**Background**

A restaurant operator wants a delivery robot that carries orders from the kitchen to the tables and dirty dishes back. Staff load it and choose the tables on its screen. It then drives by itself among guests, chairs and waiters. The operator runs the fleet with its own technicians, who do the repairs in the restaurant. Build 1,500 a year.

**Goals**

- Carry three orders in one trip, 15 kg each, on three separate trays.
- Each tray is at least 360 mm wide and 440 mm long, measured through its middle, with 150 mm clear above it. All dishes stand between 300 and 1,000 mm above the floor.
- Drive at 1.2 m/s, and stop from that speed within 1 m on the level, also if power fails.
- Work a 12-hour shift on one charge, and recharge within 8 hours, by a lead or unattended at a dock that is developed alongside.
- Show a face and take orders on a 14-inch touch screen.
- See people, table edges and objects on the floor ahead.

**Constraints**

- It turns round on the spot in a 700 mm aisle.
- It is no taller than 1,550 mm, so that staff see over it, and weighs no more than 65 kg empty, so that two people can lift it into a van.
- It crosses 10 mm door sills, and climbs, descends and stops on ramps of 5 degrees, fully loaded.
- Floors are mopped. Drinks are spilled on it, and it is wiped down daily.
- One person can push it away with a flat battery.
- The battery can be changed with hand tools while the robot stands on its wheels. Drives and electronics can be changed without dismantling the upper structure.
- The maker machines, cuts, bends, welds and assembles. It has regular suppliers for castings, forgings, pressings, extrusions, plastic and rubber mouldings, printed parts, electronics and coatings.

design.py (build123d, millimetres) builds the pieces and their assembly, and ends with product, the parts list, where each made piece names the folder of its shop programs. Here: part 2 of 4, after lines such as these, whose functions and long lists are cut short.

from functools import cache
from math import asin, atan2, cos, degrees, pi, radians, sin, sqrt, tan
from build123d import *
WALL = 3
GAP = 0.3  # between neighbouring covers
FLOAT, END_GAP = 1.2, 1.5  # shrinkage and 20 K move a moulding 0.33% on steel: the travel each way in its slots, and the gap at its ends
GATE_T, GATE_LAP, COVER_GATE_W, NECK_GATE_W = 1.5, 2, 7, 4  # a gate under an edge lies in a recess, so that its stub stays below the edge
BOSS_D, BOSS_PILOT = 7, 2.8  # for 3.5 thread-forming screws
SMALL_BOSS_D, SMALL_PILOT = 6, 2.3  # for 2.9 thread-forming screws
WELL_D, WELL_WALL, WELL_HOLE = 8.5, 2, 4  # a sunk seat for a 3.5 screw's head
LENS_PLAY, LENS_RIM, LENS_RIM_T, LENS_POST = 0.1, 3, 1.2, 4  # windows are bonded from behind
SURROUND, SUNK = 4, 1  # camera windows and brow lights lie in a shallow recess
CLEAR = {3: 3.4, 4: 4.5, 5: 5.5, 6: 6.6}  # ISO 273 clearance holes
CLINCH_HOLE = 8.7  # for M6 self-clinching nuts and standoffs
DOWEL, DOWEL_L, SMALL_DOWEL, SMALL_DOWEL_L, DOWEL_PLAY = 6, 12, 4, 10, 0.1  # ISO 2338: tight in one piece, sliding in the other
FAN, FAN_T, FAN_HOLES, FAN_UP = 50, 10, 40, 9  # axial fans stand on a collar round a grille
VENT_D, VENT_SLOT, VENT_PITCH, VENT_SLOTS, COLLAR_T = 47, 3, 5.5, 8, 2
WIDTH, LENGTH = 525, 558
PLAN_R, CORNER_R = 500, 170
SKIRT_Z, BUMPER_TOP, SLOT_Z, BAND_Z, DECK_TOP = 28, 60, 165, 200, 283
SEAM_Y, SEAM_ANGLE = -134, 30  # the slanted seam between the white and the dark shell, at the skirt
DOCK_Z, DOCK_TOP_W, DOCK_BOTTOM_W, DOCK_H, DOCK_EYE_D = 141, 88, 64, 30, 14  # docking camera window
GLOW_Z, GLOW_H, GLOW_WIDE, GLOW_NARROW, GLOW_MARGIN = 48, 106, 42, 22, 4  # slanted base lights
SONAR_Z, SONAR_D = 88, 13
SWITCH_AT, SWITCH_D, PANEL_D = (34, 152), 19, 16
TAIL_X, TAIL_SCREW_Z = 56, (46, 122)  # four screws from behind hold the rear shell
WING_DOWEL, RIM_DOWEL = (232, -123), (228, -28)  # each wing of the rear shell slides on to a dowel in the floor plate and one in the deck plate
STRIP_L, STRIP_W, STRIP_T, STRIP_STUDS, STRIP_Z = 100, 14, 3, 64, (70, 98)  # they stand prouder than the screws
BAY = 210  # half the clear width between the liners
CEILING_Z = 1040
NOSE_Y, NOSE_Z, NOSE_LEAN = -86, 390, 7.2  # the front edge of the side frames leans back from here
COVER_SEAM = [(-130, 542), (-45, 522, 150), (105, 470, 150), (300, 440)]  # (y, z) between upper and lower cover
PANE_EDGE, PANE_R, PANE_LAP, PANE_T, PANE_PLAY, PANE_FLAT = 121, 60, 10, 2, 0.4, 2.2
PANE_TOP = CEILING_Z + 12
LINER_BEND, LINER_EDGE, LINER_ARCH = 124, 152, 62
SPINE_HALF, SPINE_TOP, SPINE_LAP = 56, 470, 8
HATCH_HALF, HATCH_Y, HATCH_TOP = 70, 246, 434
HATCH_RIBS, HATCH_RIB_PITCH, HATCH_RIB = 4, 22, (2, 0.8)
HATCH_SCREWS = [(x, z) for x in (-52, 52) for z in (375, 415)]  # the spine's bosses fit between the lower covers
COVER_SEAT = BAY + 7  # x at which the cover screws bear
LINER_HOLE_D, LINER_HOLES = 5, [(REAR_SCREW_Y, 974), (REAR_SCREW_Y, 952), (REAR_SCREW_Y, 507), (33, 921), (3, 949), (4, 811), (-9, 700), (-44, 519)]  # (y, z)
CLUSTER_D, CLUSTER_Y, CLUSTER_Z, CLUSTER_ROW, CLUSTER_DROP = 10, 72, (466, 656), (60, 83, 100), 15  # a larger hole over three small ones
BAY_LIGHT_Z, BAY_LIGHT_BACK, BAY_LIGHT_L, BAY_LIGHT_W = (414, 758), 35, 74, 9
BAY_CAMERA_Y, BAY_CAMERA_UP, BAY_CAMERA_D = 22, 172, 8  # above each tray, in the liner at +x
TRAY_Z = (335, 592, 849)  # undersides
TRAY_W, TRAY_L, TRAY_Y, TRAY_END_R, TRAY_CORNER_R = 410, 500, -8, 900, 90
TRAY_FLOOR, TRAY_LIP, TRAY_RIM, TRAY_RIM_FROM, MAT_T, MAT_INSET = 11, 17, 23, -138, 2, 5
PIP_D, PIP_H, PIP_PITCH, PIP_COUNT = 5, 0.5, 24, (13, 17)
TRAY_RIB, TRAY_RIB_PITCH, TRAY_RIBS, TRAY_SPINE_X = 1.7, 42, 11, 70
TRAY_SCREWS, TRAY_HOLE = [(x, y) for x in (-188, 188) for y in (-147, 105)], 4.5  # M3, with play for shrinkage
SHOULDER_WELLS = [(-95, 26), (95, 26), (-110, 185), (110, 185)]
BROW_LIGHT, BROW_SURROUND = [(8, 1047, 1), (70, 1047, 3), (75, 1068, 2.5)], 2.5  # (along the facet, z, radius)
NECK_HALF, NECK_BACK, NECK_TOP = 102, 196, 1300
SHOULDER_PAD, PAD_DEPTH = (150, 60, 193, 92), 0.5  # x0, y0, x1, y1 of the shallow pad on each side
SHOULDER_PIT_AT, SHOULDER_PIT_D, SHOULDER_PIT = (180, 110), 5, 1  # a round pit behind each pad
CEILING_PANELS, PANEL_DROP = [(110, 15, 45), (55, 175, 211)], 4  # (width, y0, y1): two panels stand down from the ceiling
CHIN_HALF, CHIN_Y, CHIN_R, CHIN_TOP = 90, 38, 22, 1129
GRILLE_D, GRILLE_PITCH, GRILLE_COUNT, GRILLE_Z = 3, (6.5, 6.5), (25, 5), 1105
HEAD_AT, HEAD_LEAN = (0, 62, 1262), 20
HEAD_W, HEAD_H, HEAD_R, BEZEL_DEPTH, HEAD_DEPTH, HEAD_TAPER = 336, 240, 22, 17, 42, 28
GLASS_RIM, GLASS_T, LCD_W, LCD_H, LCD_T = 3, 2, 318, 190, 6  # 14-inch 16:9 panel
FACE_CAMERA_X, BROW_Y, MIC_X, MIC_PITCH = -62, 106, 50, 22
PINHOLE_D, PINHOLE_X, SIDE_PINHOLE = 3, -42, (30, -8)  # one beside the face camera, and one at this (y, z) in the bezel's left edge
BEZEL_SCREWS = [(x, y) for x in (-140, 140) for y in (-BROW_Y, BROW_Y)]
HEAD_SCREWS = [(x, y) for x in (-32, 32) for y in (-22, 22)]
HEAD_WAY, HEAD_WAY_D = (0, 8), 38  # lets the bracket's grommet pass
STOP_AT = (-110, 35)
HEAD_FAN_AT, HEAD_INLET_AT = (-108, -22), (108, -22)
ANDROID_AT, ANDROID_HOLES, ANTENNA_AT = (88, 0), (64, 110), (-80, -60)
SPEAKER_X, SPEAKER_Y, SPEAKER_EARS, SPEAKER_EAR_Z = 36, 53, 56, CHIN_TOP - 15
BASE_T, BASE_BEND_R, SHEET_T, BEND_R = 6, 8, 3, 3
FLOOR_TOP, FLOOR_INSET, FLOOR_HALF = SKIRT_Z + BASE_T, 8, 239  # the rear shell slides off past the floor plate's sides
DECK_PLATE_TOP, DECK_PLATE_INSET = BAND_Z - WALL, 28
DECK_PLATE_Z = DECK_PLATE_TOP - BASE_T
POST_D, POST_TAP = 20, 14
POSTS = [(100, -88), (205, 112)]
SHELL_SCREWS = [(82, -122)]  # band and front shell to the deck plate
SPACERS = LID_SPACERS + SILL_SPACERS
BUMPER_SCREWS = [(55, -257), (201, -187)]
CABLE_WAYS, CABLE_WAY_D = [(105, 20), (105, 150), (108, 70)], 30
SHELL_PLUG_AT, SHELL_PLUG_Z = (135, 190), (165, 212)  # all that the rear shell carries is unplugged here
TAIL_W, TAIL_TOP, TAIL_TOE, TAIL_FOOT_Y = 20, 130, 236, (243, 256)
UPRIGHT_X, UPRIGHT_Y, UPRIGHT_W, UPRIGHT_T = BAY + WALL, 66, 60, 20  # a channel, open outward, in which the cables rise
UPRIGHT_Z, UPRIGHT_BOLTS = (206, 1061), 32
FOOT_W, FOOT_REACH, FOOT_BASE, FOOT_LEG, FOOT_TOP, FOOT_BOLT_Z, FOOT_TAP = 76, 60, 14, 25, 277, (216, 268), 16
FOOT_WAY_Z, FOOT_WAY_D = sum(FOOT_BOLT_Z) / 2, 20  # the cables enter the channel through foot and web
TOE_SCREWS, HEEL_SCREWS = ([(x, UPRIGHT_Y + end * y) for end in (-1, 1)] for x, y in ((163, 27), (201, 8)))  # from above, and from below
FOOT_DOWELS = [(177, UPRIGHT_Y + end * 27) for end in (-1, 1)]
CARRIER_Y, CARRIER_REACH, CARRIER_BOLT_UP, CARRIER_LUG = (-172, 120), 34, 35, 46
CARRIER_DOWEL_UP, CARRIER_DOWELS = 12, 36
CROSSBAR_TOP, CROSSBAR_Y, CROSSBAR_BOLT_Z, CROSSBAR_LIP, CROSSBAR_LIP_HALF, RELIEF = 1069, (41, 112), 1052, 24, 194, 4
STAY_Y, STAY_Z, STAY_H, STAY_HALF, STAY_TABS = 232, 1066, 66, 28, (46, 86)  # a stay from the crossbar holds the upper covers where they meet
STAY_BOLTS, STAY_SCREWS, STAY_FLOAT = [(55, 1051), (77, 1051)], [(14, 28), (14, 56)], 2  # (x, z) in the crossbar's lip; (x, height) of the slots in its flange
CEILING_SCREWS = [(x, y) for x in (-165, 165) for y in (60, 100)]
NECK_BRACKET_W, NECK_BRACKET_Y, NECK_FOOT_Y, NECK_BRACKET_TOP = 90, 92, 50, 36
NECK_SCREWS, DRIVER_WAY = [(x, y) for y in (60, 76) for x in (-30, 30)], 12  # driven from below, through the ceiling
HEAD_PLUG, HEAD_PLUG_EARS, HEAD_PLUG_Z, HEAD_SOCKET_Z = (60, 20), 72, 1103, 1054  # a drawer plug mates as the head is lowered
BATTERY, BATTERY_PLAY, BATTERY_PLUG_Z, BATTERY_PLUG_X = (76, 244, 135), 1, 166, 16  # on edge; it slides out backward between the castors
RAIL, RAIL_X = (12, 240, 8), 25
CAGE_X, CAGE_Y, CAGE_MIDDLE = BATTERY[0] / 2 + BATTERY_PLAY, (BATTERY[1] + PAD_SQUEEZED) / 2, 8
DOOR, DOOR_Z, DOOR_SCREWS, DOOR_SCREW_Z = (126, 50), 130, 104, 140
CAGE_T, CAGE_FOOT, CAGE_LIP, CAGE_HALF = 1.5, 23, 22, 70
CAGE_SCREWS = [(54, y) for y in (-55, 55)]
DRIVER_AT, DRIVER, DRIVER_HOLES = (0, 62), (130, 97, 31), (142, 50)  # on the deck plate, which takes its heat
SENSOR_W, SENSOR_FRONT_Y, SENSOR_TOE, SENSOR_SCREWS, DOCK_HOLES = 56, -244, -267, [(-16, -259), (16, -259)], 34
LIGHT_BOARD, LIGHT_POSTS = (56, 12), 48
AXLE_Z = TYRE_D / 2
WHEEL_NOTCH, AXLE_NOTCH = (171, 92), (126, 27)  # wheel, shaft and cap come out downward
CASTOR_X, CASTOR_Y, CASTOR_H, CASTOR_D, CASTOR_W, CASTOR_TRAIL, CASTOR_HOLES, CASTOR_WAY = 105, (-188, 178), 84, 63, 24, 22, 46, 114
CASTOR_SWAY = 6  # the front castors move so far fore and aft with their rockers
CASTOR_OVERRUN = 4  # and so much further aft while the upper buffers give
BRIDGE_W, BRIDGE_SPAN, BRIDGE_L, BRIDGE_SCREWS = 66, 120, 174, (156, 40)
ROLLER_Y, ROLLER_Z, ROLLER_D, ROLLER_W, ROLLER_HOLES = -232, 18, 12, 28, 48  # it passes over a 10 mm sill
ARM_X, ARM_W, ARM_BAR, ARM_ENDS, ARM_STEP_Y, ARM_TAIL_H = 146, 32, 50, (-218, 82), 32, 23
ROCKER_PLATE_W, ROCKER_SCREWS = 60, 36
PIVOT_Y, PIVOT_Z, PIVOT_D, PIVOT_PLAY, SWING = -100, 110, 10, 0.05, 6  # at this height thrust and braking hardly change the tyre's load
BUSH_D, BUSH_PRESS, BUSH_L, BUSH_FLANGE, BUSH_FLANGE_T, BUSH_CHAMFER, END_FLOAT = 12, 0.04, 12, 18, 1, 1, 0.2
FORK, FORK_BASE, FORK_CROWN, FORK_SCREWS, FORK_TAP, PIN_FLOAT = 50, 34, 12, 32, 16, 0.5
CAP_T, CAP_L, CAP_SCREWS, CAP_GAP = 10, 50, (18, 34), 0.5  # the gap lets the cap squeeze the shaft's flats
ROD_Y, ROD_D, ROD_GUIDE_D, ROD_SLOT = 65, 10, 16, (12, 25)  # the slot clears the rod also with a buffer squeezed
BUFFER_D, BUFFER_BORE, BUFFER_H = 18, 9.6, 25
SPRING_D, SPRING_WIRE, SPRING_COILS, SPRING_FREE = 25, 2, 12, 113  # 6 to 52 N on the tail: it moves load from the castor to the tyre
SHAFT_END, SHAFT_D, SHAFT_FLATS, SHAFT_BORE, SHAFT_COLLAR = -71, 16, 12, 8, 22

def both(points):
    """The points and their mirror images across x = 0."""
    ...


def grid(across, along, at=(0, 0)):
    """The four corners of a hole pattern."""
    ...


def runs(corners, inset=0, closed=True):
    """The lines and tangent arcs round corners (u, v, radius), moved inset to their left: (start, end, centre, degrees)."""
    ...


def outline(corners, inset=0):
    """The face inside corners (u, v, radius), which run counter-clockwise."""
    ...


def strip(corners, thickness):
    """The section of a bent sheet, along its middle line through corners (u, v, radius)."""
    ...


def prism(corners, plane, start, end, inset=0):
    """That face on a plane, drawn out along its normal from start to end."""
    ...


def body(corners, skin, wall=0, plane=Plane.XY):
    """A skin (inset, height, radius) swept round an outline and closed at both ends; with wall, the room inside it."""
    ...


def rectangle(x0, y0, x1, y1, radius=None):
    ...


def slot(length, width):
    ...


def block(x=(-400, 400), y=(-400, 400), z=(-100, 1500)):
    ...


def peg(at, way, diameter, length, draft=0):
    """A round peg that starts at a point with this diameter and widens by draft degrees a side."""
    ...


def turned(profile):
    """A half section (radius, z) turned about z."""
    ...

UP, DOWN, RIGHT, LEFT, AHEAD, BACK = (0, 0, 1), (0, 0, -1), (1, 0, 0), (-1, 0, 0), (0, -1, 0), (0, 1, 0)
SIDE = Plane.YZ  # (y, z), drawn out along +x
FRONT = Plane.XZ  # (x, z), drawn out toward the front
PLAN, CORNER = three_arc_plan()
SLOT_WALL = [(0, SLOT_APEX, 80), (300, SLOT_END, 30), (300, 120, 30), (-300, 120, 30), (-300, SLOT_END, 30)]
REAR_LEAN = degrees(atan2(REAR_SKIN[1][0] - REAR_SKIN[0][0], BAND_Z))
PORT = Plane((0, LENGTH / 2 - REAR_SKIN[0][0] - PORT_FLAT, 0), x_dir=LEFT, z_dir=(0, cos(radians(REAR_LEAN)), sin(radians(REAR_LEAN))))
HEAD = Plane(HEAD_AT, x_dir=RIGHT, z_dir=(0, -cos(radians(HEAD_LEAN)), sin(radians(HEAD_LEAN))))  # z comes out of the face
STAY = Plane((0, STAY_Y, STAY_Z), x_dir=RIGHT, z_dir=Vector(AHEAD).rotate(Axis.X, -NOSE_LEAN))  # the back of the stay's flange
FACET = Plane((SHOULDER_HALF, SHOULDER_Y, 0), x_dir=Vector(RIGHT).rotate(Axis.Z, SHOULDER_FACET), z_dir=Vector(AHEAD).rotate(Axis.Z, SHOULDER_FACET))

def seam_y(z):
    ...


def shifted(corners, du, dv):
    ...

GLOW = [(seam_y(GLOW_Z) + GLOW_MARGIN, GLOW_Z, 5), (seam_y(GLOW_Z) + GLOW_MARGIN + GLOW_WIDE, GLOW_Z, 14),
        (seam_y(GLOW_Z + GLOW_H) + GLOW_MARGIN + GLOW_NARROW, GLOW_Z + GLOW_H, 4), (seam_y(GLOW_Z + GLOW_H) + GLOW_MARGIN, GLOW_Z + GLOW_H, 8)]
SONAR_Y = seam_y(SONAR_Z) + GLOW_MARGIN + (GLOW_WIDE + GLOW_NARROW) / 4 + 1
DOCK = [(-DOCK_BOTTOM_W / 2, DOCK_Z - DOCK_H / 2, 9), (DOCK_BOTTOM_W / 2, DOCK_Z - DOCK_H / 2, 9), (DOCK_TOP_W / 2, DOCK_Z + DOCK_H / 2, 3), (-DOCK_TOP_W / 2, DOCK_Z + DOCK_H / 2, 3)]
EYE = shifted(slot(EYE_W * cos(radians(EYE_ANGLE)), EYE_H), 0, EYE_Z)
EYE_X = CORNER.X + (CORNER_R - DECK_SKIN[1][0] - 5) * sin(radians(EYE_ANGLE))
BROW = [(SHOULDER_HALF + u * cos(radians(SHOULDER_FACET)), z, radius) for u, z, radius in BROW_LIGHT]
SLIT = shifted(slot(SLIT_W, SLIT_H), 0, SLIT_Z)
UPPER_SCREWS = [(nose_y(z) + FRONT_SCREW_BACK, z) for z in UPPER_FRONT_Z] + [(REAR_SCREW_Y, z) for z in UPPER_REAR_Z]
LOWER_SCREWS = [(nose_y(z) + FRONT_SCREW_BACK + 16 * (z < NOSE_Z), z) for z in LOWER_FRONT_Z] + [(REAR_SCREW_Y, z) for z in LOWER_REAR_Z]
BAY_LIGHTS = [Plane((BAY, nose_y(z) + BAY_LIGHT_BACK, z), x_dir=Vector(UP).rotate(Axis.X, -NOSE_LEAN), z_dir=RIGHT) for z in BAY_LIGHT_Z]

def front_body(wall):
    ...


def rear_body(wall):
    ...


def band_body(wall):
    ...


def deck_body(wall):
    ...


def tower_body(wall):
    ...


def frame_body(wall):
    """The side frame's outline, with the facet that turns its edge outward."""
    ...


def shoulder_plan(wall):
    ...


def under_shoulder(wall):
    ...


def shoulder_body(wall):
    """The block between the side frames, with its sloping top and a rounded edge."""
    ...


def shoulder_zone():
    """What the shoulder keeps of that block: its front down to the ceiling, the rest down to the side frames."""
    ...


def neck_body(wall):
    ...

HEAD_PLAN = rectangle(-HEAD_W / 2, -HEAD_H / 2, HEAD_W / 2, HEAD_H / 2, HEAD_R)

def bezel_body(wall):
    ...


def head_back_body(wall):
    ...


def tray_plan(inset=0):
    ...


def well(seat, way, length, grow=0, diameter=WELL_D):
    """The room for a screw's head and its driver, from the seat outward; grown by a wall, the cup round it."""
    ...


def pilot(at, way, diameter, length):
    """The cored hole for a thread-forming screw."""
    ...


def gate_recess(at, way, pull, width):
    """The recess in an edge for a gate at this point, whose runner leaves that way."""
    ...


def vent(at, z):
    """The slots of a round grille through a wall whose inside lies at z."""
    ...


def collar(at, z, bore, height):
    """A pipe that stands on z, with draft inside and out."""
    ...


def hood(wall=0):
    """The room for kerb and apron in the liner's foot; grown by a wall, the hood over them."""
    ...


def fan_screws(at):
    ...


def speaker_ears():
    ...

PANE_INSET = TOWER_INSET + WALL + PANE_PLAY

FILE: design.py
def pane_line():
    """The middle of the rear panel in plan: the tower's arcs, with a short flat between each two."""
    inset, corners = PANE_INSET + PANE_T / 2, []  # the flats are the bending form's
    arcs = [run for run in runs(PLAN, inset) if run[2] is not None][:5]
    for k, (start, end, centre, angle) in enumerate(arcs):
        radius = (start - centre).length
        if k in (0, 4):  # only the ends of the side arcs belong to it
            tip = Vector(centre.X + (1, -1)[k > 0] * sqrt(radius**2 - (PANE_EDGE - PANE_LAP) ** 2), PANE_EDGE - PANE_LAP)
            start, end = (tip, end) if k == 0 else (start, tip)
            angle = (start - centre).get_angle(end - centre)
        apex = centre + (start - centre).rotate(Axis.Z, angle / 2) / cos(radians(angle / 2))
        corners += [(start.X, start.Y)] * (k == 0) + [(apex.X, apex.Y, radius - PANE_FLAT / 2 / tan(radians(angle / 2)))] + [(end.X, end.Y)] * (k == 4)
    return corners


def liner_body(wall):
    """All that lies on the bay's side of a liner's face: flat, then bevelled out to the rear panel and along it."""
    flange, pane = PANE_INSET + PANE_T + WALL, pane_line()
    edge_x = CORNER.X + sqrt((CORNER_R - flange) ** 2 - (LINER_EDGE - CORNER.Y) ** 2)
    slope = (edge_x - BAY) / (LINER_EDGE - LINER_BEND)
    flat = [(100, -200), (BAY, -200), (BAY, LINER_BEND, 20), (BAY + 130 * slope, LINER_BEND + 130), (100, 300)]
    return prism(flat, Plane.XY, 200, 1200, -wall) & prism([*pane, (pane[-1][0], -200), (pane[0][0], -200)], Plane.XY, 200, 1200, PANE_T / 2 + WALL - wall)


def liner_wells(grow=0):
    return [well((COVER_SEAT, y, z), LEFT, 6 if grow else 20, grow) for y, z in UPPER_SCREWS + LOWER_SCREWS]


def bay_cameras():
    return [(BAY_CAMERA_Y, z + BAY_CAMERA_UP) for z in TRAY_Z]


def carrier_bolts():
    return [(UPRIGHT_Y + end * UPRIGHT_BOLTS / 2, z + CARRIER_BOLT_UP) for z in TRAY_Z for end in (-1, 1)]


def carrier_dowels():
    return [(UPRIGHT_Y + end * CARRIER_DOWELS / 2, z + CARRIER_DOWEL_UP) for z in TRAY_Z for end in (-1, 1)]


def liner_outline():
    edge_y, top, horn = LINER_EDGE + 2, CEILING_Z - END_GAP, CROSSBAR_Y[0] - 2
    return [(-120, DECK_TOP + END_GAP), (edge_y - 22, DECK_TOP + END_GAP), (edge_y, NOSE_Z), (edge_y, top - 4, LINER_ARCH), (edge_y + LINER_ARCH + 1, top - 4),
            (edge_y + LINER_ARCH + 1, top), (horn, top), (horn, 1120), (-120, 1120)]


@cache
def plain_liner():
    with BuildPart() as liner:
        add(liner_body(WALL))
        add(liner_body(0), mode=Mode.SUBTRACT)
        add(hood(WELL_WALL))
        add(hood(), mode=Mode.SUBTRACT)
        add(prism(liner_outline(), SIDE, 150, 260), mode=Mode.INTERSECT)
        add(frame_body(WALL + GAP), mode=Mode.INTERSECT)
        add(liner_wells(WELL_WALL))
        add(liner_wells(), mode=Mode.SUBTRACT)
        with BuildSketch(SIDE.offset(BAY - 1)):
            with Locations(UPPER_SCREWS + LOWER_SCREWS):
                Circle(WELL_HOLE / 2)
            for points, width in ((carrier_bolts(), CLINCH_HOLE + 2 * GAP), (carrier_dowels(), LINER_HOLE_D)):  # steel standoffs take the carriers' bolts through it
                with Locations(points[2:4]):  # those of the middle tray place it
                    Circle(width / 2)
                with Locations(points[:2] + points[4:]):  # and it slides on the others
                    SlotOverall(width + 2 * FLOAT, width, rotation=90)
            with Locations(LINER_HOLES + [(y, z - CLUSTER_DROP) for z in CLUSTER_Z for y in CLUSTER_ROW]):
                Circle(LINER_HOLE_D / 2)
            with Locations([(CLUSTER_Y, z) for z in CLUSTER_Z]):
                Circle(CLUSTER_D / 2)
        extrude(amount=12, mode=Mode.SUBTRACT)
        add([prism(slot(BAY_LIGHT_L, BAY_LIGHT_W), place, -1, 5) for place in BAY_LIGHTS], mode=Mode.SUBTRACT)
    return liner.part


def make_liner_right():
    with BuildPart() as liner:
        add(plain_liner())
        add([peg((BAY - 1, y, z), RIGHT, BAY_CAMERA_D, 5) for y, z in bay_cameras()], mode=Mode.SUBTRACT)
    return liner.part


def make_liner_left():
    return mirror(plain_liner(), SIDE)


PANE_NOTCH = [(-SPINE_HALF - 15, 420), (SPINE_HALF + 15, 420), (SPINE_HALF - 7, SPINE_TOP - 5, 6), (7 - SPINE_HALF, SPINE_TOP - 5, 6)]


def pane_foot(y):
    """The height of the panel's lower edge, which laps behind the lower covers."""
    (y0, z0, _), (y1, z1) = COVER_SEAM[2:]
    return z0 - 7 + (z1 - z0) * (y - y0) / (y1 - y0)


def make_rear_panel():
    with BuildPart() as pane:
        with BuildSketch(Plane.XY.offset(HATCH_TOP - 10)):
            add(strip(pane_line(), PANE_T))
        extrude(amount=PANE_TOP - HATCH_TOP + 10)
        add(prism([(100, 400), (300, 400), (300, pane_foot(300)), (100, pane_foot(100))], SIDE, -300, 300), mode=Mode.SUBTRACT)
        add(prism(PANE_NOTCH, FRONT, -300, -200), mode=Mode.SUBTRACT)
    return pane.part


def make_spine():
    half = SPINE_HALF + SPINE_LAP
    plate = [(-half, DECK_TOP + 4, 4), (half, DECK_TOP + 4, 4), (half, SPINE_TOP - 26, 10), (half - 13, SPINE_TOP, 6), (13 - half, SPINE_TOP, 6), (-half, SPINE_TOP - 26, 10)]
    with BuildPart() as spine:
        add(tower_body(-WALL))
        add(tower_body(0), mode=Mode.SUBTRACT)
        add(prism(plate, FRONT, -300, -200), mode=Mode.INTERSECT)
        add([peg((x, HATCH_Y + WALL, z), BACK, BOSS_D, 40, 0.6) & tower_body(-WALL / 2) for x, z in HATCH_SCREWS])
        add([pilot((x, HATCH_Y + WALL, z), BACK, BOSS_PILOT, 19) for x, z in HATCH_SCREWS], mode=Mode.SUBTRACT)
    return spine.part


def hatch_body(wall):
    return body(rectangle(-HATCH_HALF, DECK_TOP + END_GAP, HATCH_HALF, HATCH_TOP, 8), [(-0.4, -290), (1, -HATCH_Y, 4)], wall, FRONT)


def make_hatch():
    with BuildPart() as hatch:
        add(hatch_body(0))
        add(hatch_body(WALL), mode=Mode.SUBTRACT)
        add(tower_body(WALL), mode=Mode.INTERSECT)
        with BuildSketch(FRONT.offset(-HATCH_Y)):
            with Locations((0, (DECK_TOP + HATCH_TOP) / 2)):
                with GridLocations(HATCH_RIB_PITCH, 0, HATCH_RIBS, 1):
                    SlotOverall(HATCH_TOP - DECK_TOP - 24, HATCH_RIB[0], rotation=90)
        extrude(amount=HATCH_RIB[1])
        add([peg((x, HATCH_Y - 1, z), BACK, WELL_HOLE, 5) for x, z in HATCH_SCREWS], mode=Mode.SUBTRACT)
    return hatch.part


def tray_wells(grow=0):
    return [well((x, y, WELL_WALL), UP, TRAY_FLOOR if grow else 20, grow) for x, y in TRAY_SCREWS]


def make_tray():
    plan, top = tray_plan(), TRAY_FLOOR + WALL
    with BuildPart() as tray:
        add(body(plan, [(1.1, 0, 0.8), (0, top - 1), (0.6, TRAY_RIM, 0.8)]))
        add([body(plan, [(3.1, top, 1), (2.7, TRAY_RIM + 5)]), body(plan, [(2.8, -5), (3.1, TRAY_FLOOR, 0.6)])], mode=Mode.SUBTRACT)
        add(prism([(-300, TRAY_LIP), (TRAY_RIM_FROM - 8, TRAY_LIP, 4), (TRAY_RIM_FROM + 8, TRAY_RIM + 6), (-300, TRAY_RIM + 6)], SIDE, -300, 300), mode=Mode.SUBTRACT)
        rib = [(-TRAY_RIB / 2 + 0.15, 0), (TRAY_RIB / 2 - 0.15, 0), (TRAY_RIB / 2, TRAY_FLOOR + 1), (-TRAY_RIB / 2, TRAY_FLOOR + 1)]
        ribs = [prism(shifted(rib, TRAY_SCREWS[0][1] + (k - 2) * TRAY_RIB_PITCH, 0), SIDE, -250, 250) for k in range(TRAY_RIBS)]
        ribs += [prism(shifted(rib, side * TRAY_SPINE_X, 0), FRONT, -300, 300) for side in (-1, 1)]
        add([r & prism(plan, Plane.XY, -1, 20, 2.2) for r in ribs])
        add(tray_wells(WELL_WALL))
        add([*tray_wells(), *(peg((x, y, -1), UP, TRAY_HOLE, 5) for x, y in TRAY_SCREWS)], mode=Mode.SUBTRACT)
    return tray.part


def make_mat():
    with BuildPart() as mat:
        with BuildSketch():
            add(outline(tray_plan(MAT_INSET)))
        extrude(amount=MAT_T)
        with Locations((0, TRAY_Y, MAT_T)):
            with GridLocations(PIP_PITCH, PIP_PITCH, *PIP_COUNT):
                Cone(PIP_D / 2, PIP_D / 2 - PIP_H, PIP_H, align=(Align.CENTER, Align.CENTER, Align.MIN))
    return mat.part


# ================================================================ ceiling, shoulder, neck and head
def shoulder_seats():
    """Where the shoulder's bosses stand on the ceiling's wells."""
    tops = [under_shoulder(WALL).find_intersection_points(Axis((x, y, 1300), DOWN))[0][0] for x, y in SHOULDER_WELLS]
    return [(top.X, top.Y, round(top.Z) - 14) for top in tops]


def ceiling_wells(grow=0):
    return [well((x, y, z - WELL_WALL), DOWN, z - WELL_WALL - CEILING_Z + (-1 if grow else 5), grow) for x, y, z in shoulder_seats()]


def ceiling_panels(wall):
    skin = [(2, CEILING_Z - PANEL_DROP, 1), (-2, CEILING_Z + 3 * WALL)]
    return [body(rectangle(-width / 2, y0, width / 2, y1, 8), skin, wall) & block(z=(0, CEILING_Z + WALL)) for width, y0, y1 in CEILING_PANELS]


def make_ceiling():
    top = CROSSBAR_TOP - SHEET_T
    with BuildPart() as ceiling:
        add(prism(PLAN, Plane.XY, CEILING_Z, CEILING_Z + WALL, PANE_INSET + PANE_T + 1))
        add(shoulder_plan(WALL + GAP) + block((GAP - BAY, BAY - GAP), (CROSSBAR_Y[0], 300)), mode=Mode.INTERSECT)
        add(ceiling_panels(0))
        add(ceiling_panels(WALL), mode=Mode.SUBTRACT)
        add([*ceiling_wells(WELL_WALL), *(peg((x, y, top), DOWN, BOSS_D, top - CEILING_Z - 2, 0.6) for x, y in CEILING_SCREWS)])
        add([*ceiling_wells(), *(pilot((x, y, top), DOWN, BOSS_PILOT, top - CEILING_Z - WALL) for x, y in CEILING_SCREWS)], mode=Mode.SUBTRACT)
        add([peg(seat, DOWN, WELL_HOLE, 5) for seat in shoulder_seats()], mode=Mode.SUBTRACT)
        with Locations([(x, y, CEILING_Z + WALL) for x, y in NECK_SCREWS]):
            Hole(DRIVER_WAY / 2, WALL)
    return ceiling.part


def brow_ways(start, end):
    way = prism(BROW, FRONT, -end, -start) + (prism(BROW, FRONT, -end, -start, -BROW_SURROUND) - shoulder_plan(SUNK))
    return [way.mirror(SIDE), way]


def neck_way():
    return prism(rectangle(-NECK_BRACKET_W / 2 - 20, CHIN_Y + 10, NECK_BRACKET_W / 2 + 20, 150, 6), Plane.XY, 1075, 1200)


def make_shoulder():
    with BuildPart() as shoulder:
        add(shoulder_body(0))
        add(shoulder_body(WALL), mode=Mode.SUBTRACT)
        add(shoulder_zone(), mode=Mode.INTERSECT)
        add([peg(seat, UP, BOSS_D, 30, 0.6) & under_shoulder(WALL / 2) for seat in shoulder_seats()])
        add([pilot(seat, UP, BOSS_PILOT, 13) for seat in shoulder_seats()], mode=Mode.SUBTRACT)
        pad = prism(rectangle(*SHOULDER_PAD, 4), Plane.XY, 1050, 1200) - under_shoulder(PAD_DEPTH)
        pits = [peg((x, y, CEILING_Z), UP, SHOULDER_PIT_D, 160) - under_shoulder(SHOULDER_PIT) for x, y in both([SHOULDER_PIT_AT])]
        add([*brow_ways(0, 40), neck_way(), pad, pad.mirror(SIDE), *pits], mode=Mode.SUBTRACT)
    return shoulder.part


def grille_holes():
    (dx, dz), (columns, rows) = GRILLE_PITCH, GRILLE_COUNT
    return [((i - (columns - 1 - k % 2) / 2) * dx, GRILLE_Z + (k - (rows - 1) / 2) * dz) for k in range(rows) for i in range(columns - k % 2)]


def head_ways(start, length):
    """The holes for the head's screws and cables, from a depth behind the face backward."""
    holes = [*((x, y, CLEAR[5]) for x, y in HEAD_SCREWS), (*HEAD_WAY, HEAD_WAY_D)]
    return [peg((x, y, -start), DOWN, diameter, length) for x, y, diameter in holes]


def neck_pins():
    """The same holes in the neck, which are cored level with the grille's: (centre, diameter)."""
    holes = [*((x, y, CLEAR[5] + 1.5) for x, y in HEAD_SCREWS), (*HEAD_WAY, HEAD_WAY_D + 1.5)]
    return [((HEAD * Pos(x, y, -HEAD_DEPTH - WALL / 2)).position, diameter) for x, y, diameter in holes]


@cache
def neck_gate():
    """Under the middle of the rear rim."""
    heel = (neck_body(0) - under_shoulder(0)).vertices().sort_by(Axis.Y)[-1]
    return 0, heel.Y - GATE_LAP, heel.Z + GATE_T + GAP


def make_neck():
    with BuildPart() as neck:
        add(neck_body(0))
        add(neck_body(WALL), mode=Mode.SUBTRACT)
        add([under_shoulder(0), gate_recess(neck_gate(), BACK, UP, NECK_GATE_W)], mode=Mode.SUBTRACT)
        add([peg((x, y, SPEAKER_EAR_Z), UP, SMALL_BOSS_D, CHIN_TOP - SPEAKER_EAR_Z - 2, 0.6) for x, y in speaker_ears()])
        add([pilot((x, y, SPEAKER_EAR_Z), UP, SMALL_PILOT, CHIN_TOP - SPEAKER_EAR_Z - WALL) for x, y in speaker_ears()], mode=Mode.SUBTRACT)
        add([peg(centre + Vector(0, 10, 0), AHEAD, diameter, 20) for centre, diameter in neck_pins()], mode=Mode.SUBTRACT)
        with BuildSketch(FRONT.offset(5 - CHIN_Y)):
            with Locations(grille_holes()):
                Circle(GRILLE_D / 2)
        extrude(amount=-14, mode=Mode.SUBTRACT)
    return neck.part


def microphones():
    return [(MIC_X + (k - 2.5) * MIC_PITCH, BROW_Y) for k in range(6)]


GLASS_LEDGE = GLASS_T + WALL - 0.5  # depth of the back of the ledge that the glass is bonded to


def side_pinhole():
    return peg((2 * WALL - HEAD_W / 2, *SIDE_PINHOLE), LEFT, PINHOLE_D, 4 * WALL)


def make_bezel():
    with BuildPart() as bezel:
        add(bezel_body(0))
        add(bezel_body(WALL) & block(z=(-50, -GLASS_LEDGE)), mode=Mode.SUBTRACT)
        add([block(z=(-60, -BEZEL_DEPTH)), prism(HEAD_PLAN, Plane.XY, -GLASS_T, 1, GLASS_RIM - 0.5)], mode=Mode.SUBTRACT)
        add([peg((x, y, -BEZEL_DEPTH - 1), UP, BOSS_D, BEZEL_DEPTH - GLASS_LEDGE + 2, 0.6) for x, y in BEZEL_SCREWS])
        add([pilot((x, y, -BEZEL_DEPTH - 1), UP, BOSS_PILOT, BEZEL_DEPTH - GLASS_LEDGE + 1) for x, y in BEZEL_SCREWS], mode=Mode.SUBTRACT)
        with BuildSketch():
            RectangleRounded(LCD_W + 2, LCD_H + 2, 1.5)
            with Locations((FACE_CAMERA_X, BROW_Y)):
                Circle(4)
            with Locations(microphones()):
                Circle(1.3)
        extrude(amount=-GLASS_LEDGE - 1, mode=Mode.SUBTRACT)
        add(side_pinhole(), mode=Mode.SUBTRACT)
    return bezel.part


def head_wells(grow=0):
    return [well((x, y, -BEZEL_DEPTH - 1 - WELL_WALL), DOWN, 30, grow) for x, y in BEZEL_SCREWS]


HEAD_FLOOR = WALL - HEAD_DEPTH
ANDROID_Z = HEAD_FLOOR + 9


def make_head_back():
    with BuildPart() as back:
        add(head_back_body(0))
        add(head_back_body(WALL), mode=Mode.SUBTRACT)
        add(block(z=(-BEZEL_DEPTH, 10)), mode=Mode.SUBTRACT)
        add([cup & head_back_body(WALL / 2) for cup in head_wells(WELL_WALL)])
        tops = [*((x, y, ANDROID_Z) for x, y in grid(*ANDROID_HOLES, ANDROID_AT)), *((x, y, HEAD_FLOOR + FAN_UP) for x, y in fan_screws(HEAD_FAN_AT))]
        add([collar(HEAD_FAN_AT, HEAD_FLOOR, VENT_D + 1, FAN_UP), *(peg(top, DOWN, SMALL_BOSS_D, 10, 0.6) for top in tops)])
        add([*(pilot(top, DOWN, SMALL_PILOT, 9.5) for top in tops), *vent(HEAD_FAN_AT, HEAD_FLOOR), *vent(HEAD_INLET_AT, HEAD_FLOOR)], mode=Mode.SUBTRACT)
        add([*head_wells(), *(peg((x, y, -BEZEL_DEPTH), DOWN, WELL_HOLE, 5) for x, y in BEZEL_SCREWS)], mode=Mode.SUBTRACT)
        add([*head_ways(HEAD_DEPTH - 5, 10), peg((*STOP_AT, 5 - HEAD_DEPTH), DOWN, PANEL_D + 0.2, 10)], mode=Mode.SUBTRACT)
    return back.part


# ================================================================ windows and lenses: a plug flush with the skin, and a rim behind it
def lens(skin, corners, plane, start, end, sunk=0):
    wall = plane.to_local_coords((prism(corners, plane, start, end) & skin(0)) - skin(WALL + LENS_RIM_T)).bounding_box()
    draft = [(LENS_PLAY, wall.min.Z - 1), (LENS_PLAY + (wall.size.Z + 2) * tan(radians(0.6)), wall.max.Z + 1)]
    with BuildPart() as part:
        add(body(corners, draft, 0, plane) & skin(sunk))
        add(prism(corners, plane, start, end, -LENS_RIM) & skin(WALL))
        add(skin(WALL + LENS_RIM_T), mode=Mode.SUBTRACT)
    return part.part


def light_posts(board, way, skin):
    """Two posts from a lens back to its light board, whose top lies on the plane given."""
    feet = [(board * Pos(end * LIGHT_POSTS / 2, 0)).position for end in (-1, 1)]
    room = prism(rectangle(-50, -20, 50, 20), board, 0, 30) & skin(WALL + LENS_RIM_T / 2)
    return [peg(foot - Vector(way) * 2, way, 3.4, 30, 1) & room for foot in feet]

def make_dock_window():
    with BuildPart() as window:
        add(lens(front_body, DOCK, FRONT, 240, 300, SUNK))
        add(peg((0, -240, DOCK_Z), AHEAD, DOCK_EYE_D, 50) - front_body(SUNK + 0.6), mode=Mode.SUBTRACT)
    return window.part


def make_slit_window():
    return lens(band_body, SLIT, FRONT, 240, 300, SUNK)


@cache
def make_visor_window_right():
    return lens(deck_body, shifted(EYE, EYE_X, 0), FRONT, 200, 300, SUNK)


def make_visor_window_left():
    return mirror(make_visor_window_right(), SIDE)


GLOW_BOARD_Z = GLOW_Z + GLOW_H - 29
GLOW_BOARD = Plane((WIDTH / 2 - 20, seam_y(GLOW_BOARD_Z) + GLOW_MARGIN + 12, GLOW_BOARD_Z), x_dir=Vector(UP).rotate(Axis.X, -SEAM_ANGLE), z_dir=RIGHT)
BROW_BOARD = Plane((FACET * Pos(45, 1050, -WALL - LENS_RIM_T - LENS_POST - 1)).position + Vector(0, 0, 1), x_dir=FACET.x_dir, z_dir=FACET.z_dir)
BAY_BOARD = Plane((0, 0, WALL + LENS_RIM_T + LENS_POST), x_dir=RIGHT, z_dir=DOWN)  # in the lens's own frame


@cache
def make_base_lens_right():
    with BuildPart() as part:
        add(lens(rear_body, GLOW, SIDE, 200, 300))
        add(light_posts(GLOW_BOARD, RIGHT, rear_body))
        add(peg((WIDTH / 2 - 18, SONAR_Y, SONAR_Z), RIGHT, SONAR_D, 20, 0.6), mode=Mode.SUBTRACT)
    return part.part


def make_base_lens_left():
    return mirror(make_base_lens_right(), SIDE)


@cache
def make_shoulder_lens_right():
    with BuildPart() as part:
        add(lens(shoulder_plan, BROW, FRONT, -45, 0, SUNK))
        add(light_posts(BROW_BOARD, AHEAD, shoulder_plan))
    return part.part


def make_shoulder_lens_left():
    return mirror(make_shoulder_lens_right(), SIDE)


def flat_skin(wall):
    return block(z=(wall, 50))


def make_bay_lens():
    """Its face lies on z = 0, its back toward +z."""
    with BuildPart() as part:
        add(lens(flat_skin, slot(BAY_LIGHT_L, BAY_LIGHT_W), Plane((0, 0, 0), x_dir=RIGHT, z_dir=DOWN), -20, 1))
        add(light_posts(BAY_BOARD, DOWN, flat_skin))
    return part.part


# ================================================================ chassis and frame
MID_R = BEND_R + SHEET_T / 2  # bend radius at the middle of 3 mm sheet
THICK_R = BASE_BEND_R + BASE_T / 2  # and of 6 mm plate


def castor_centres():
    return both([(CASTOR_X, y) for y in CASTOR_Y])


def bridge_screws():
    return [point for centre in castor_centres()[2:] for point in grid(*BRIDGE_SCREWS, centre)]


def fork_screws():
    return both(grid(FORK_SCREWS, FORK_SCREWS, (ARM_X, PIVOT_Y)))


def fork_dowels():
    return [(side * ARM_X, PIVOT_Y + end * FORK_SCREWS / 2) for side in (-1, 1) for end in (-1, 1)]


def roller_screws():
    return both([(ROLLER_HOLES / 2, ROLLER_Y)])


def column_screws():
    return both([*POSTS, (ARM_X, ROD_Y)])


def cage_screws():
    return both(shifted(CAGE_SCREWS, 0, CAGE_MIDDLE))


def tail_feet():
    return both([(TAIL_X, y) for y in TAIL_FOOT_Y])


def make_floor_plate():
    (x, y), (axle_x, axle_y) = WHEEL_NOTCH, AXLE_NOTCH
    half = [(300, y), (x, y, 12), (x, axle_y, 6), (axle_x, axle_y, 6)]
    notch = outline(half + [(c[0], -c[1], *c[2:]) for c in half[::-1]])
    with BuildPart() as plate:
        with BuildSketch() as blank:
            add(outline(PLAN, FLOOR_INSET))
            Rectangle(2 * FLOOR_HALF, LENGTH, mode=Mode.INTERSECT)
            add([notch, notch.rotate(Axis.Z, 180)], mode=Mode.SUBTRACT)
            fillet(blank.vertices().filter_by(lambda v: abs(abs(v.Y) - y) < 0.01 and abs(v.X) > x + 20), 6)
            with Locations(shifted(castor_centres()[:2], 0, CASTOR_OVERRUN / 2)):
                SlotOverall(CASTOR_WAY + 2 * CASTOR_SWAY + CASTOR_OVERRUN, CASTOR_WAY, rotation=90, mode=Mode.SUBTRACT)
            with Locations(castor_centres()[2:]):
                Circle(CASTOR_WAY / 2, mode=Mode.SUBTRACT)
        extrude(amount=BASE_T)
        for points, diameter in ((column_screws() + fork_screws(), CLEAR[6]), (fork_dowels(), DOWEL + DOWEL_PLAY), (bridge_screws() + cage_screws() + tail_feet(), 5),
                                 (both(BUMPER_SCREWS) + roller_screws() + SENSOR_SCREWS, 4), (both([WING_DOWEL]), SMALL_DOWEL)):
            with Locations(points):
                Hole(diameter / 2)
    return plate.part


def make_deck_plate():
    with BuildPart() as plate:
        with BuildSketch() as blank:
            add(outline(PLAN, DECK_PLATE_INSET))
            add(outline(SLOT_WALL[:2] + [(300, 300, 30), (-300, 300, 30), SLOT_WALL[-1]], 12), mode=Mode.INTERSECT)
            fillet(blank.vertices().filter_by(lambda v: v.Y < 0 and abs(v.X) > 200), 6)
            with Locations(both([*CABLE_WAYS, SHELL_PLUG_AT])):
                Circle(CABLE_WAY_D / 2, mode=Mode.SUBTRACT)
        extrude(amount=BASE_T)
        fours = both(SHELL_SCREWS + SPACERS) + grid(*DRIVER_HOLES, DRIVER_AT)
        for points, diameter in ((column_screws() + both(HEEL_SCREWS), CLEAR[6]), (both(FOOT_DOWELS), DOWEL + DOWEL_PLAY), (both(TOE_SCREWS), 6), (fours, 4), (both([RIM_DOWEL]), SMALL_DOWEL)):
            with Locations(points):
                Hole(diameter / 2)
    return plate.part


def make_battery_door():
    """One stops the battery in front, and one shuts it in behind."""
    with BuildPart() as door:
        with BuildSketch():
            RectangleRounded(*DOOR, 5)
            with Locations(both([(DOOR_SCREWS / 2, DOOR_SCREW_Z - DOOR_Z)])):
                Circle(CLEAR[6] / 2, mode=Mode.SUBTRACT)
        extrude(amount=SHEET_T)
    return door.part


def make_tail_bracket():
    """Stands on the floor plate, against the inside of the rear shell's flat."""
    half = SHEET_T / 2
    top, low = (PORT * Pos(0, TAIL_TOP, -WALL - half)).position, FLOOR_TOP + half
    with BuildPart() as bracket:
        with BuildSketch(SIDE):
            add(strip([(TAIL_TOE, low), (top.Y + (top.Z - low) * tan(radians(REAR_LEAN)), low, MID_R), (top.Y, top.Z)], SHEET_T))
        extrude(amount=TAIL_W / 2, both=True)
        add([PORT * peg((0, z, -WALL - SHEET_T - 1), UP, 4, SHEET_T + 2) for z in TAIL_SCREW_Z], mode=Mode.SUBTRACT)
        with Locations([(0, y, FLOOR_TOP) for y in TAIL_FOOT_Y]):
            Hole(CLEAR[5] / 2, SHEET_T + 1)
    return bracket.part


POST_L = DECK_PLATE_Z - FLOOR_TOP
TAP_DRILL = {3: 2.5, 4: 3.3, 5: 4.2, 6: 5}


def tapped(at, way, size, depth):
    """A blind thread at its major diameter, the tap drill's run beyond it, and the drill's point."""
    drill, deep = TAP_DRILL[size] / 2, depth + 0.6 * size
    return Plane(at, z_dir=way) * turned([(0, 0), (size / 2, 0), (size / 2, depth), (drill, depth), (drill, deep), (0, deep + drill * tan(radians(31)))])


def make_post():
    with BuildPart() as post:
        Cylinder(POST_D / 2, POST_L, align=(Align.CENTER, Align.CENTER, Align.MIN))
        chamfer(post.edges().filter_by(GeomType.CIRCLE), 0.5)
        add([tapped((0, 0, 0), UP, 6, POST_TAP), tapped((0, 0, POST_L), DOWN, 6, POST_TAP)], mode=Mode.SUBTRACT)
    return post.part


ARM_UNDER = AXLE_Z - SHAFT_FLATS / 2 + CAP_GAP
SPRING_Z = ARM_UNDER + ARM_TAIL_H
BUFFER_Z = ARM_UNDER + SPRING_Z - FLOOR_TOP - BUFFER_H  # the upper buffer is as far from the arm as the lower
ROD_STEP = BUFFER_Z + BUFFER_H - FLOOR_TOP


def make_guide_rod():
    r, big = ROD_D / 2, ROD_GUIDE_D / 2
    with BuildPart() as rod:
        with BuildSketch(Plane.XZ):
            Polygon((0, 0), (r - 0.5, 0), (r, 0.5), (r, ROD_STEP), (big - 0.5, ROD_STEP), (big, ROD_STEP + 0.5), (big, POST_L - 0.5), (big - 0.5, POST_L), (0, POST_L), align=None)
        revolve(axis=Axis.Z)
        add([tapped((0, 0, 0), UP, 6, POST_TAP), tapped((0, 0, POST_L), DOWN, 6, POST_TAP)], mode=Mode.SUBTRACT)
    return rod.part


def make_castor_bridge():
    """Stands on z = 0."""
    leg, top, low = (BRIDGE_SPAN + SHEET_T) / 2, CASTOR_H - FLOOR_TOP + SHEET_T / 2, SHEET_T / 2
    with BuildPart() as bridge:
        with BuildSketch(FRONT):
            add(strip([(-BRIDGE_L / 2, low), (-leg, low, MID_R), (-leg, top, MID_R), (leg, top, MID_R), (leg, low, MID_R), (BRIDGE_L / 2, low)], SHEET_T))
        extrude(amount=BRIDGE_W / 2, both=True)
        fillet(bridge.edges().filter_by(Axis.Z).filter_by(lambda e: abs(e.center().X) > BRIDGE_L / 2 - 0.1), 6)
        with Locations(grid(*BRIDGE_SCREWS)):
            Hole(CLEAR[5] / 2)
        with Locations(grid(CASTOR_HOLES, CASTOR_HOLES)):
            Hole(CLINCH_HOLE / 2)
    return bridge.part


FORK_INSIDE = ARM_W + 2 * (BUSH_FLANGE_T + END_FLOAT)
FORK_H = PIVOT_Z - FLOOR_TOP + FORK_CROWN


def fork_section(slot_width=FORK_INSIDE):
    half = [(FORK / 2, 0), (FORK / 2, FORK_H), (slot_width / 2, FORK_H), (slot_width / 2, FORK_BASE)]
    return half + [(-x, z) for x, z in half[::-1]]


def make_pivot_fork():
    """An extruded U with a milled slot; stands on z = 0, under the pivot."""
    with BuildPart() as fork:
        with BuildSketch(FRONT):
            Polygon(*fork_section(), align=None)
        extrude(amount=FORK / 2, both=True)
        add(peg((-FORK / 2, 0, PIVOT_Z - FLOOR_TOP), RIGHT, PIVOT_D, FORK), mode=Mode.SUBTRACT)
        add([peg((0, end * FORK_SCREWS / 2, 0), UP, DOWEL, FORK_BASE) for end in (-1, 1)], mode=Mode.SUBTRACT)
        add([tapped((x, y, 0), UP, 6, FORK_TAP) for x, y in grid(FORK_SCREWS, FORK_SCREWS)], mode=Mode.SUBTRACT)
        chamfer(fork.edges().filter_by(GeomType.CIRCLE).filter_by(lambda e: abs(e.radius - PIVOT_D / 2) < 0.01 and e.center().X > FORK / 2 - 0.01), 0.4)
    return fork.part


CLIP_GROOVE, CLIP_T, PIN_HEAD_D, PIN_HEAD, PIN_TIP = 8, 1, 14, 3, 3  # DIN 6799 size 8
PIN_GRIP = FORK + PIN_FLOAT
PIN_L = PIN_GRIP + CLIP_T + 0.1 + PIN_TIP


def make_pivot_pin():
    """Along +z, from under its head."""
    r, head, groove, far = (PIVOT_D - PIVOT_PLAY) / 2, PIN_HEAD_D / 2, CLIP_GROOVE / 2, PIN_L - PIN_TIP
    with BuildPart() as pin:
        with BuildSketch(Plane.XZ):
            Polygon((0, -PIN_HEAD), (head, -PIN_HEAD), (head, 0), (r, 0), (r, PIN_GRIP), (groove, PIN_GRIP), (groove, far), (r, far), (r, PIN_L - 0.8), (r - 0.8, PIN_L), (0, PIN_L), align=None)
        revolve(axis=Axis.Z)
    return pin.part


SEAT_W, SEAT_Z, CAP_TAP, NOSE_TAP = SHAFT_D + 0.1, AXLE_Z + SHAFT_FLATS / 2, 17, 13
NOSE_UNDER, NOSE_STEP_Y = CASTOR_H + BASE_T, CASTOR_Y[0] + ROCKER_PLATE_W / 2


def rocker_screws():
    return [(ARM_X, CASTOR_Y[0] + end * ROCKER_SCREWS / 2) for end in (-1, 1)]


def make_suspension_arm():
    """About x = 0, at its height over the floor. The axle's seat opens downward; the castor's plate lies against the step under the nose."""
    (nose, tail), top = ARM_ENDS, ARM_UNDER + ARM_BAR
    with BuildPart() as arm:
        with BuildSketch(SIDE):
            Polygon((nose, NOSE_UNDER), (NOSE_STEP_Y, NOSE_UNDER), (NOSE_STEP_Y, ARM_UNDER), (tail, ARM_UNDER), (tail, SPRING_Z), (ARM_STEP_Y, SPRING_Z), (ARM_STEP_Y, top), (nose, top), align=None)
            with Locations((PIVOT_Y, PIVOT_Z)):
                Circle(BUSH_D / 2, mode=Mode.SUBTRACT)
            add(outline(rectangle(-SEAT_W / 2, 0, SEAT_W / 2, SEAT_Z)), mode=Mode.SUBTRACT)
        extrude(amount=ARM_W / 2, both=True)
        chamfer(arm.edges().filter_by(GeomType.CIRCLE), BUSH_CHAMFER)
        with BuildSketch():
            with Locations((0, ROD_Y)):
                SlotOverall(ROD_SLOT[1], ROD_SLOT[0], rotation=90)
        extrude(amount=top, mode=Mode.SUBTRACT)
        add([tapped((x, y, ARM_UNDER), UP, 6, CAP_TAP) for x, y in grid(*CAP_SCREWS)], mode=Mode.SUBTRACT)
        add([tapped((0, y, NOSE_UNDER), UP, 6, NOSE_TAP) for _, y in rocker_screws()], mode=Mode.SUBTRACT)
    return arm.part


def make_rocker_plate():
    """About its castor; it reaches out along +x under the arm's nose."""
    with BuildPart() as plate:
        with BuildSketch():
            add(outline(rectangle(-ROCKER_PLATE_W / 2, -ROCKER_PLATE_W / 2, ARM_X + ARM_W / 2 - CASTOR_X, ROCKER_PLATE_W / 2, 3)))
            with Locations(grid(CASTOR_HOLES, CASTOR_HOLES)):
                Circle(6 / 2, mode=Mode.SUBTRACT)
            with Locations(shifted(rocker_screws(), -CASTOR_X, -CASTOR_Y[0])):
                Circle(CLEAR[6] / 2, mode=Mode.SUBTRACT)
        extrude(amount=BASE_T)
    return plate.part


def make_axle_cap():
    with BuildPart() as cap:
        with BuildSketch():
            RectangleRounded(ARM_W, CAP_L, 3)
            with Locations(grid(*CAP_SCREWS)):
                Circle(CLEAR[6] / 2, mode=Mode.SUBTRACT)
        extrude(amount=CAP_T)
    return cap.part


SPRING_L = DECK_PLATE_Z - SPRING_Z


def ring(outside, inside, height, z=0):
    with BuildPart() as part:
        with BuildSketch(Plane.XY.offset(z)):
            Circle(outside / 2)
            Circle(inside / 2, mode=Mode.SUBTRACT)
        extrude(amount=height)
    return part.part


def make_spring():
    return ring(SPRING_D, SPRING_D - 2 * SPRING_WIRE, SPRING_L)  # the room that its coils take


BATTERY_Z = FLOOR_TOP + RAIL[2]
CAGE_H = RAIL[2] + BATTERY[2] + BATTERY_PLAY


def make_battery_cage():
    """For the battery's +x side; stands on z = 0, about the battery's middle. The doors are screwed to its wings."""
    t, radius = CAGE_T, 1.5 * CAGE_T
    x, y, top = CAGE_X + t / 2, CAGE_Y - t / 2, CAGE_H + t / 2
    with BuildPart() as cage:
        with BuildSketch(FRONT):
            add(strip([(x + CAGE_FOOT, t / 2), (x, t / 2, radius), (x, top, radius), (x - CAGE_LIP, top)], t))
        extrude(amount=CAGE_HALF, both=True)
        with BuildSketch(Plane.XY.offset(DOOR_Z - FLOOR_TOP)):
            add(strip([(DOOR[0] / 2, -y), (x, -y, radius), (x, y, radius), (DOOR[0] / 2, y)], t))
        extrude(amount=DOOR[1] / 2, both=True)
        add(prism(rectangle(25 - CAGE_HALF, 25, CAGE_HALF - 25, BATTERY[2] - 22, 10), SIDE, x - 5, x + 5), mode=Mode.SUBTRACT)
        add(peg((DOOR_SCREWS / 2, -CAGE_Y, DOOR_SCREW_Z - FLOOR_TOP), BACK, CLINCH_HOLE, 2 * CAGE_Y), mode=Mode.SUBTRACT)
        with Locations(CAGE_SCREWS):
            Hole(CLEAR[5] / 2, 5)
    return cage.part


def make_sensor_bracket():
    """Stands on the floor plate, and holds the front docking camera."""
    low, front = FLOOR_TOP + SHEET_T / 2, SENSOR_FRONT_Y - SHEET_T / 2
    with BuildPart() as bracket:
        with BuildSketch(SIDE):
            add(strip([(SENSOR_TOE, low), (front, low, MID_R), (front, DOCK_Z + 14)], SHEET_T))
        extrude(amount=SENSOR_W / 2, both=True)
        add([peg((x, y, FLOOR_TOP), UP, CLEAR[4], SHEET_T) for x, y in SENSOR_SCREWS], mode=Mode.SUBTRACT)
        add([peg((side * DOCK_HOLES / 2, front - 5, DOCK_Z), BACK, 3, 10) for side in (-1, 1)], mode=Mode.SUBTRACT)
    return bracket.part


def upright_bolts(heights):
    return [(UPRIGHT_Y + end * UPRIGHT_BOLTS / 2, z) for z in heights for end in (-1, 1)]


def upright_dowels():
    return [(UPRIGHT_Y, z) for z in FOOT_BOLT_Z]


WEB_WAY_D = FOOT_WAY_D + 4  # the cables bear on the foot's chamfer, and not on the web's edge


def make_upright():
    """Its web stands on x = 0. The carriers' holes take self-clinching standoffs and pressed dowels."""
    web, flank = SHEET_T / 2, (UPRIGHT_W - SHEET_T) / 2
    holes = ((upright_bolts([*FOOT_BOLT_Z, CROSSBAR_BOLT_Z]), CLEAR[6]), (carrier_bolts(), CLINCH_HOLE), (carrier_dowels(), SMALL_DOWEL),
             (upright_dowels(), DOWEL + DOWEL_PLAY), ([(UPRIGHT_Y, FOOT_WAY_Z)], WEB_WAY_D))
    with BuildPart() as upright:
        with BuildSketch(Plane.XY.offset(UPRIGHT_Z[0])):
            add(strip([(UPRIGHT_T, -flank), (web, -flank, MID_R), (web, flank, MID_R), (UPRIGHT_T, flank)], SHEET_T))
        extrude(amount=UPRIGHT_Z[1] - UPRIGHT_Z[0])
        with BuildSketch(SIDE):
            for points, diameter in holes:
                with Locations(shifted(points, -UPRIGHT_Y, 0)):
                    Circle(diameter / 2)
        extrude(amount=SHEET_T, mode=Mode.SUBTRACT)
    return upright.part


FOOT_SECTION = [(-FOOT_REACH, 0), (0, 0), (0, FOOT_TOP - DECK_PLATE_TOP), (-FOOT_LEG, FOOT_TOP - DECK_PLATE_TOP), (-FOOT_LEG, FOOT_BASE + 2), (-FOOT_LEG - 2, FOOT_BASE), (-FOOT_REACH, FOOT_BASE)]
FOOT_CHAMFER = 1


def on_foot(points):
    """Points on the deck plate, from the foot's own origin."""
    return shifted(points, -UPRIGHT_X, -UPRIGHT_Y)


def on_leg(points):
    """Points on the upright's web, from the foot's own origin."""
    return shifted(points, -UPRIGHT_Y, -DECK_PLATE_TOP)


def make_upright_foot():
    """An extruded angle; stands on z = 0, and the upright lies against x = 0."""
    with BuildPart() as foot:
        with BuildSketch(FRONT):
            Polygon(*FOOT_SECTION, align=None)
        extrude(amount=FOOT_W / 2, both=True)
        add(peg((0, 0, FOOT_WAY_Z - DECK_PLATE_TOP), LEFT, FOOT_WAY_D, FOOT_LEG), mode=Mode.SUBTRACT)
        chamfer(foot.edges().filter_by(GeomType.CIRCLE), FOOT_CHAMFER)
        add([peg((0, y, z), LEFT, DOWEL, FOOT_LEG) for y, z in on_leg(upright_dowels())], mode=Mode.SUBTRACT)
        add([tapped((0, y, z), LEFT, 6, FOOT_TAP) for y, z in on_leg(upright_bolts(FOOT_BOLT_Z))], mode=Mode.SUBTRACT)
        add([tapped((x, y, 0), UP, 6, FOOT_TAP) for x, y in on_foot(HEEL_SCREWS)], mode=Mode.SUBTRACT)
        for points, diameter in ((TOE_SCREWS, CLEAR[6]), (FOOT_DOWELS, DOWEL)):
            add([peg((x, y, 0), UP, diameter, FOOT_BASE) for x, y in on_foot(points)], mode=Mode.SUBTRACT)
    return foot.part


@cache
def make_carrier_right():
    """The tray lies on z = 0. The carrier's upright leg is the rail that shows beside the tray."""
    half, (front, back) = SHEET_T / 2, CARRIER_Y
    lug = UPRIGHT_BOLTS / 2 + 12
    side_view = [(front, -5), (back, -5), (back, TRAY_RIM, 4), (UPRIGHT_Y + lug + 8, TRAY_RIM, 4), (UPRIGHT_Y + lug, CARRIER_LUG, 6), (UPRIGHT_Y - lug, CARRIER_LUG, 6),
                 (UPRIGHT_Y - lug - 16, TRAY_RIM, 8), (TRAY_RIM_FROM, TRAY_RIM, 4), (TRAY_RIM_FROM - 8, 13, 4), (front, 13, 4)]
    with BuildPart() as carrier:
        with BuildSketch(FRONT):
            add(strip([(BAY - CARRIER_REACH, -half), (BAY - half, -half, MID_R), (BAY - half, CARRIER_LUG)], SHEET_T))
        extrude(amount=200, both=True)
        add(prism(side_view, SIDE, 150, 250), mode=Mode.INTERSECT)
        fillet(carrier.edges().filter_by(Axis.Z).group_by(Axis.X)[0], 8)
        add([peg((BAY - 5, UPRIGHT_Y + end * UPRIGHT_BOLTS / 2, CARRIER_BOLT_UP), RIGHT, CLEAR[6], 10) for end in (-1, 1)], mode=Mode.SUBTRACT)
        add([peg((BAY - 5, UPRIGHT_Y + end * CARRIER_DOWELS / 2, CARRIER_DOWEL_UP), RIGHT, SMALL_DOWEL + DOWEL_PLAY, 10) for end in (-1, 1)], mode=Mode.SUBTRACT)
        with Locations([point for point in TRAY_SCREWS if point[0] > 0]):
            Hole(3 / 2)
    return carrier.part


def make_carrier_left():
    return mirror(make_carrier_right(), SIDE)


def make_crossbar():
    """A leg at each end, and a lip along each side."""
    half, (front, back) = SHEET_T / 2, CROSSBAR_Y
    x, top, low = UPRIGHT_X - half, CROSSBAR_TOP - half, CEILING_Z + WALL
    with BuildPart() as bar:
        with BuildSketch(FRONT.offset(-front)):
            add(strip([(-x, low), (-x, top, MID_R), (x, top, MID_R), (x, low)], SHEET_T))
        extrude(amount=front - back)
        reach, deep, lip = CROSSBAR_LIP_HALF + RELIEF, SHEET_T + BEND_R + RELIEF, CROSSBAR_TOP - CROSSBAR_LIP
        add([prism(rectangle(-reach, y - deep, reach, y + deep, RELIEF / 2), Plane.XY, low, CROSSBAR_TOP + 1) for y in CROSSBAR_Y], mode=Mode.SUBTRACT)
        with BuildSketch(SIDE):
            add(strip([(front + half, lip), (front + half, top, MID_R), (back - half, top, MID_R), (back - half, lip)], SHEET_T))
        extrude(amount=CROSSBAR_LIP_HALF, both=True)
        add([peg((-250, UPRIGHT_Y + end * UPRIGHT_BOLTS / 2, CROSSBAR_BOLT_Z), RIGHT, CLINCH_HOLE, 500) for end in (-1, 1)], mode=Mode.SUBTRACT)
        add([peg((side * HEAD_PLUG_EARS / 2, back, HEAD_SOCKET_Z), AHEAD, 3, SHEET_T) for side in (-1, 1)], mode=Mode.SUBTRACT)
        add([peg((x, back, z), AHEAD, 5, SHEET_T) for x, z in both(STAY_BOLTS)], mode=Mode.SUBTRACT)
        for points, diameter in ((CEILING_SCREWS, WELL_HOLE + 0.2), (NECK_SCREWS, CLEAR[6])):
            with Locations([(x, y, top) for x, y in points]):
                Hole(diameter / 2, 5)
    return bar.part


def make_cover_stay():
    """A Z: two tabs lie on the crossbar's rear lip, astride the head's socket, and its flange stands in front of the covers' bosses."""
    half, front, (inner, outer) = SHEET_T / 2, CROSSBAR_Y[1], STAY_TABS
    notch = front + HEAD_PLUG[1] + RELIEF
    plan = [(inner, notch, 6), (inner, front - 1), (outer, front - 1), (outer, notch, 20), (STAY_HALF, STAY_Y - 20, 20), (STAY_HALF, LENGTH)]
    tip, web = (STAY * Pos(0, STAY_H, half)).position, STAY_Z - half
    with BuildPart() as stay:
        with BuildSketch(SIDE):
            add(strip([(front + half, CEILING_Z + WALL + 1), (front + half, web, MID_R), (tip.Y - (tip.Z - web) * tan(radians(NOSE_LEAN)), web, MID_R), (tip.Y, tip.Z)], SHEET_T))
        extrude(amount=outer, both=True)
        add(prism(plan + [(-c[0], *c[1:]) for c in plan[::-1]], Plane.XY, CEILING_Z, NECK_TOP), mode=Mode.INTERSECT)
        fillet(stay.edges().filter_by(Axis(tip, STAY.z_dir)).group_by(Axis.Z)[-1], 5)
        add([peg((x, front, z), BACK, CLEAR[5], SHEET_T) for x, z in both(STAY_BOLTS)], mode=Mode.SUBTRACT)
        with BuildSketch(STAY):
            with Locations(both(STAY_SCREWS)):
                SlotOverall(WELL_HOLE + 2 * STAY_FLOAT, WELL_HOLE, rotation=90)
        extrude(amount=SHEET_T, mode=Mode.SUBTRACT)
    return stay.part


NECK_SEAT = HEAD_DEPTH + WALL  # depth behind the face at which the bracket bears


def make_neck_bracket():
    half = BASE_T / 2
    tip, y = (HEAD * Pos(0, NECK_BRACKET_TOP, -NECK_SEAT - half)).position, NECK_BRACKET_Y + half
    knee = tip.Z - (tip.Y - y) / tan(radians(HEAD_LEAN))
    with BuildPart() as bracket:
        with BuildSketch(SIDE):
            add(strip([(NECK_FOOT_Y, CROSSBAR_TOP + half), (y, CROSSBAR_TOP + half, THICK_R), (y, knee, THICK_R), (tip.Y, tip.Z)], BASE_T))
        extrude(amount=NECK_BRACKET_W / 2, both=True)
        add([HEAD * peg((x, v, 1 - NECK_SEAT), DOWN, diameter, BASE_T + 2) for x, v, diameter in [*((*p, 5) for p in HEAD_SCREWS), (*HEAD_WAY, CABLE_WAY_D)]], mode=Mode.SUBTRACT)
        add([peg((side * HEAD_PLUG_EARS / 2, NECK_BRACKET_Y, HEAD_PLUG_Z), BACK, 3, BASE_T) for side in (-1, 1)], mode=Mode.SUBTRACT)
        with Locations([(x, y, CROSSBAR_TOP) for x, y in NECK_SCREWS]):
            Hole(6 / 2, BASE_T + 2)
    return bracket.part


STUD_HOLE = 3


def make_charging_strip():
    with BuildPart() as contact:
        with BuildSketch():
            RectangleRounded(STRIP_L, STRIP_W, 4)
            with Locations(both([(STRIP_STUDS / 2, 0)])):
                Circle(STUD_HOLE / 2, mode=Mode.SUBTRACT)
        extrude(amount=STRIP_T)
    return contact.part
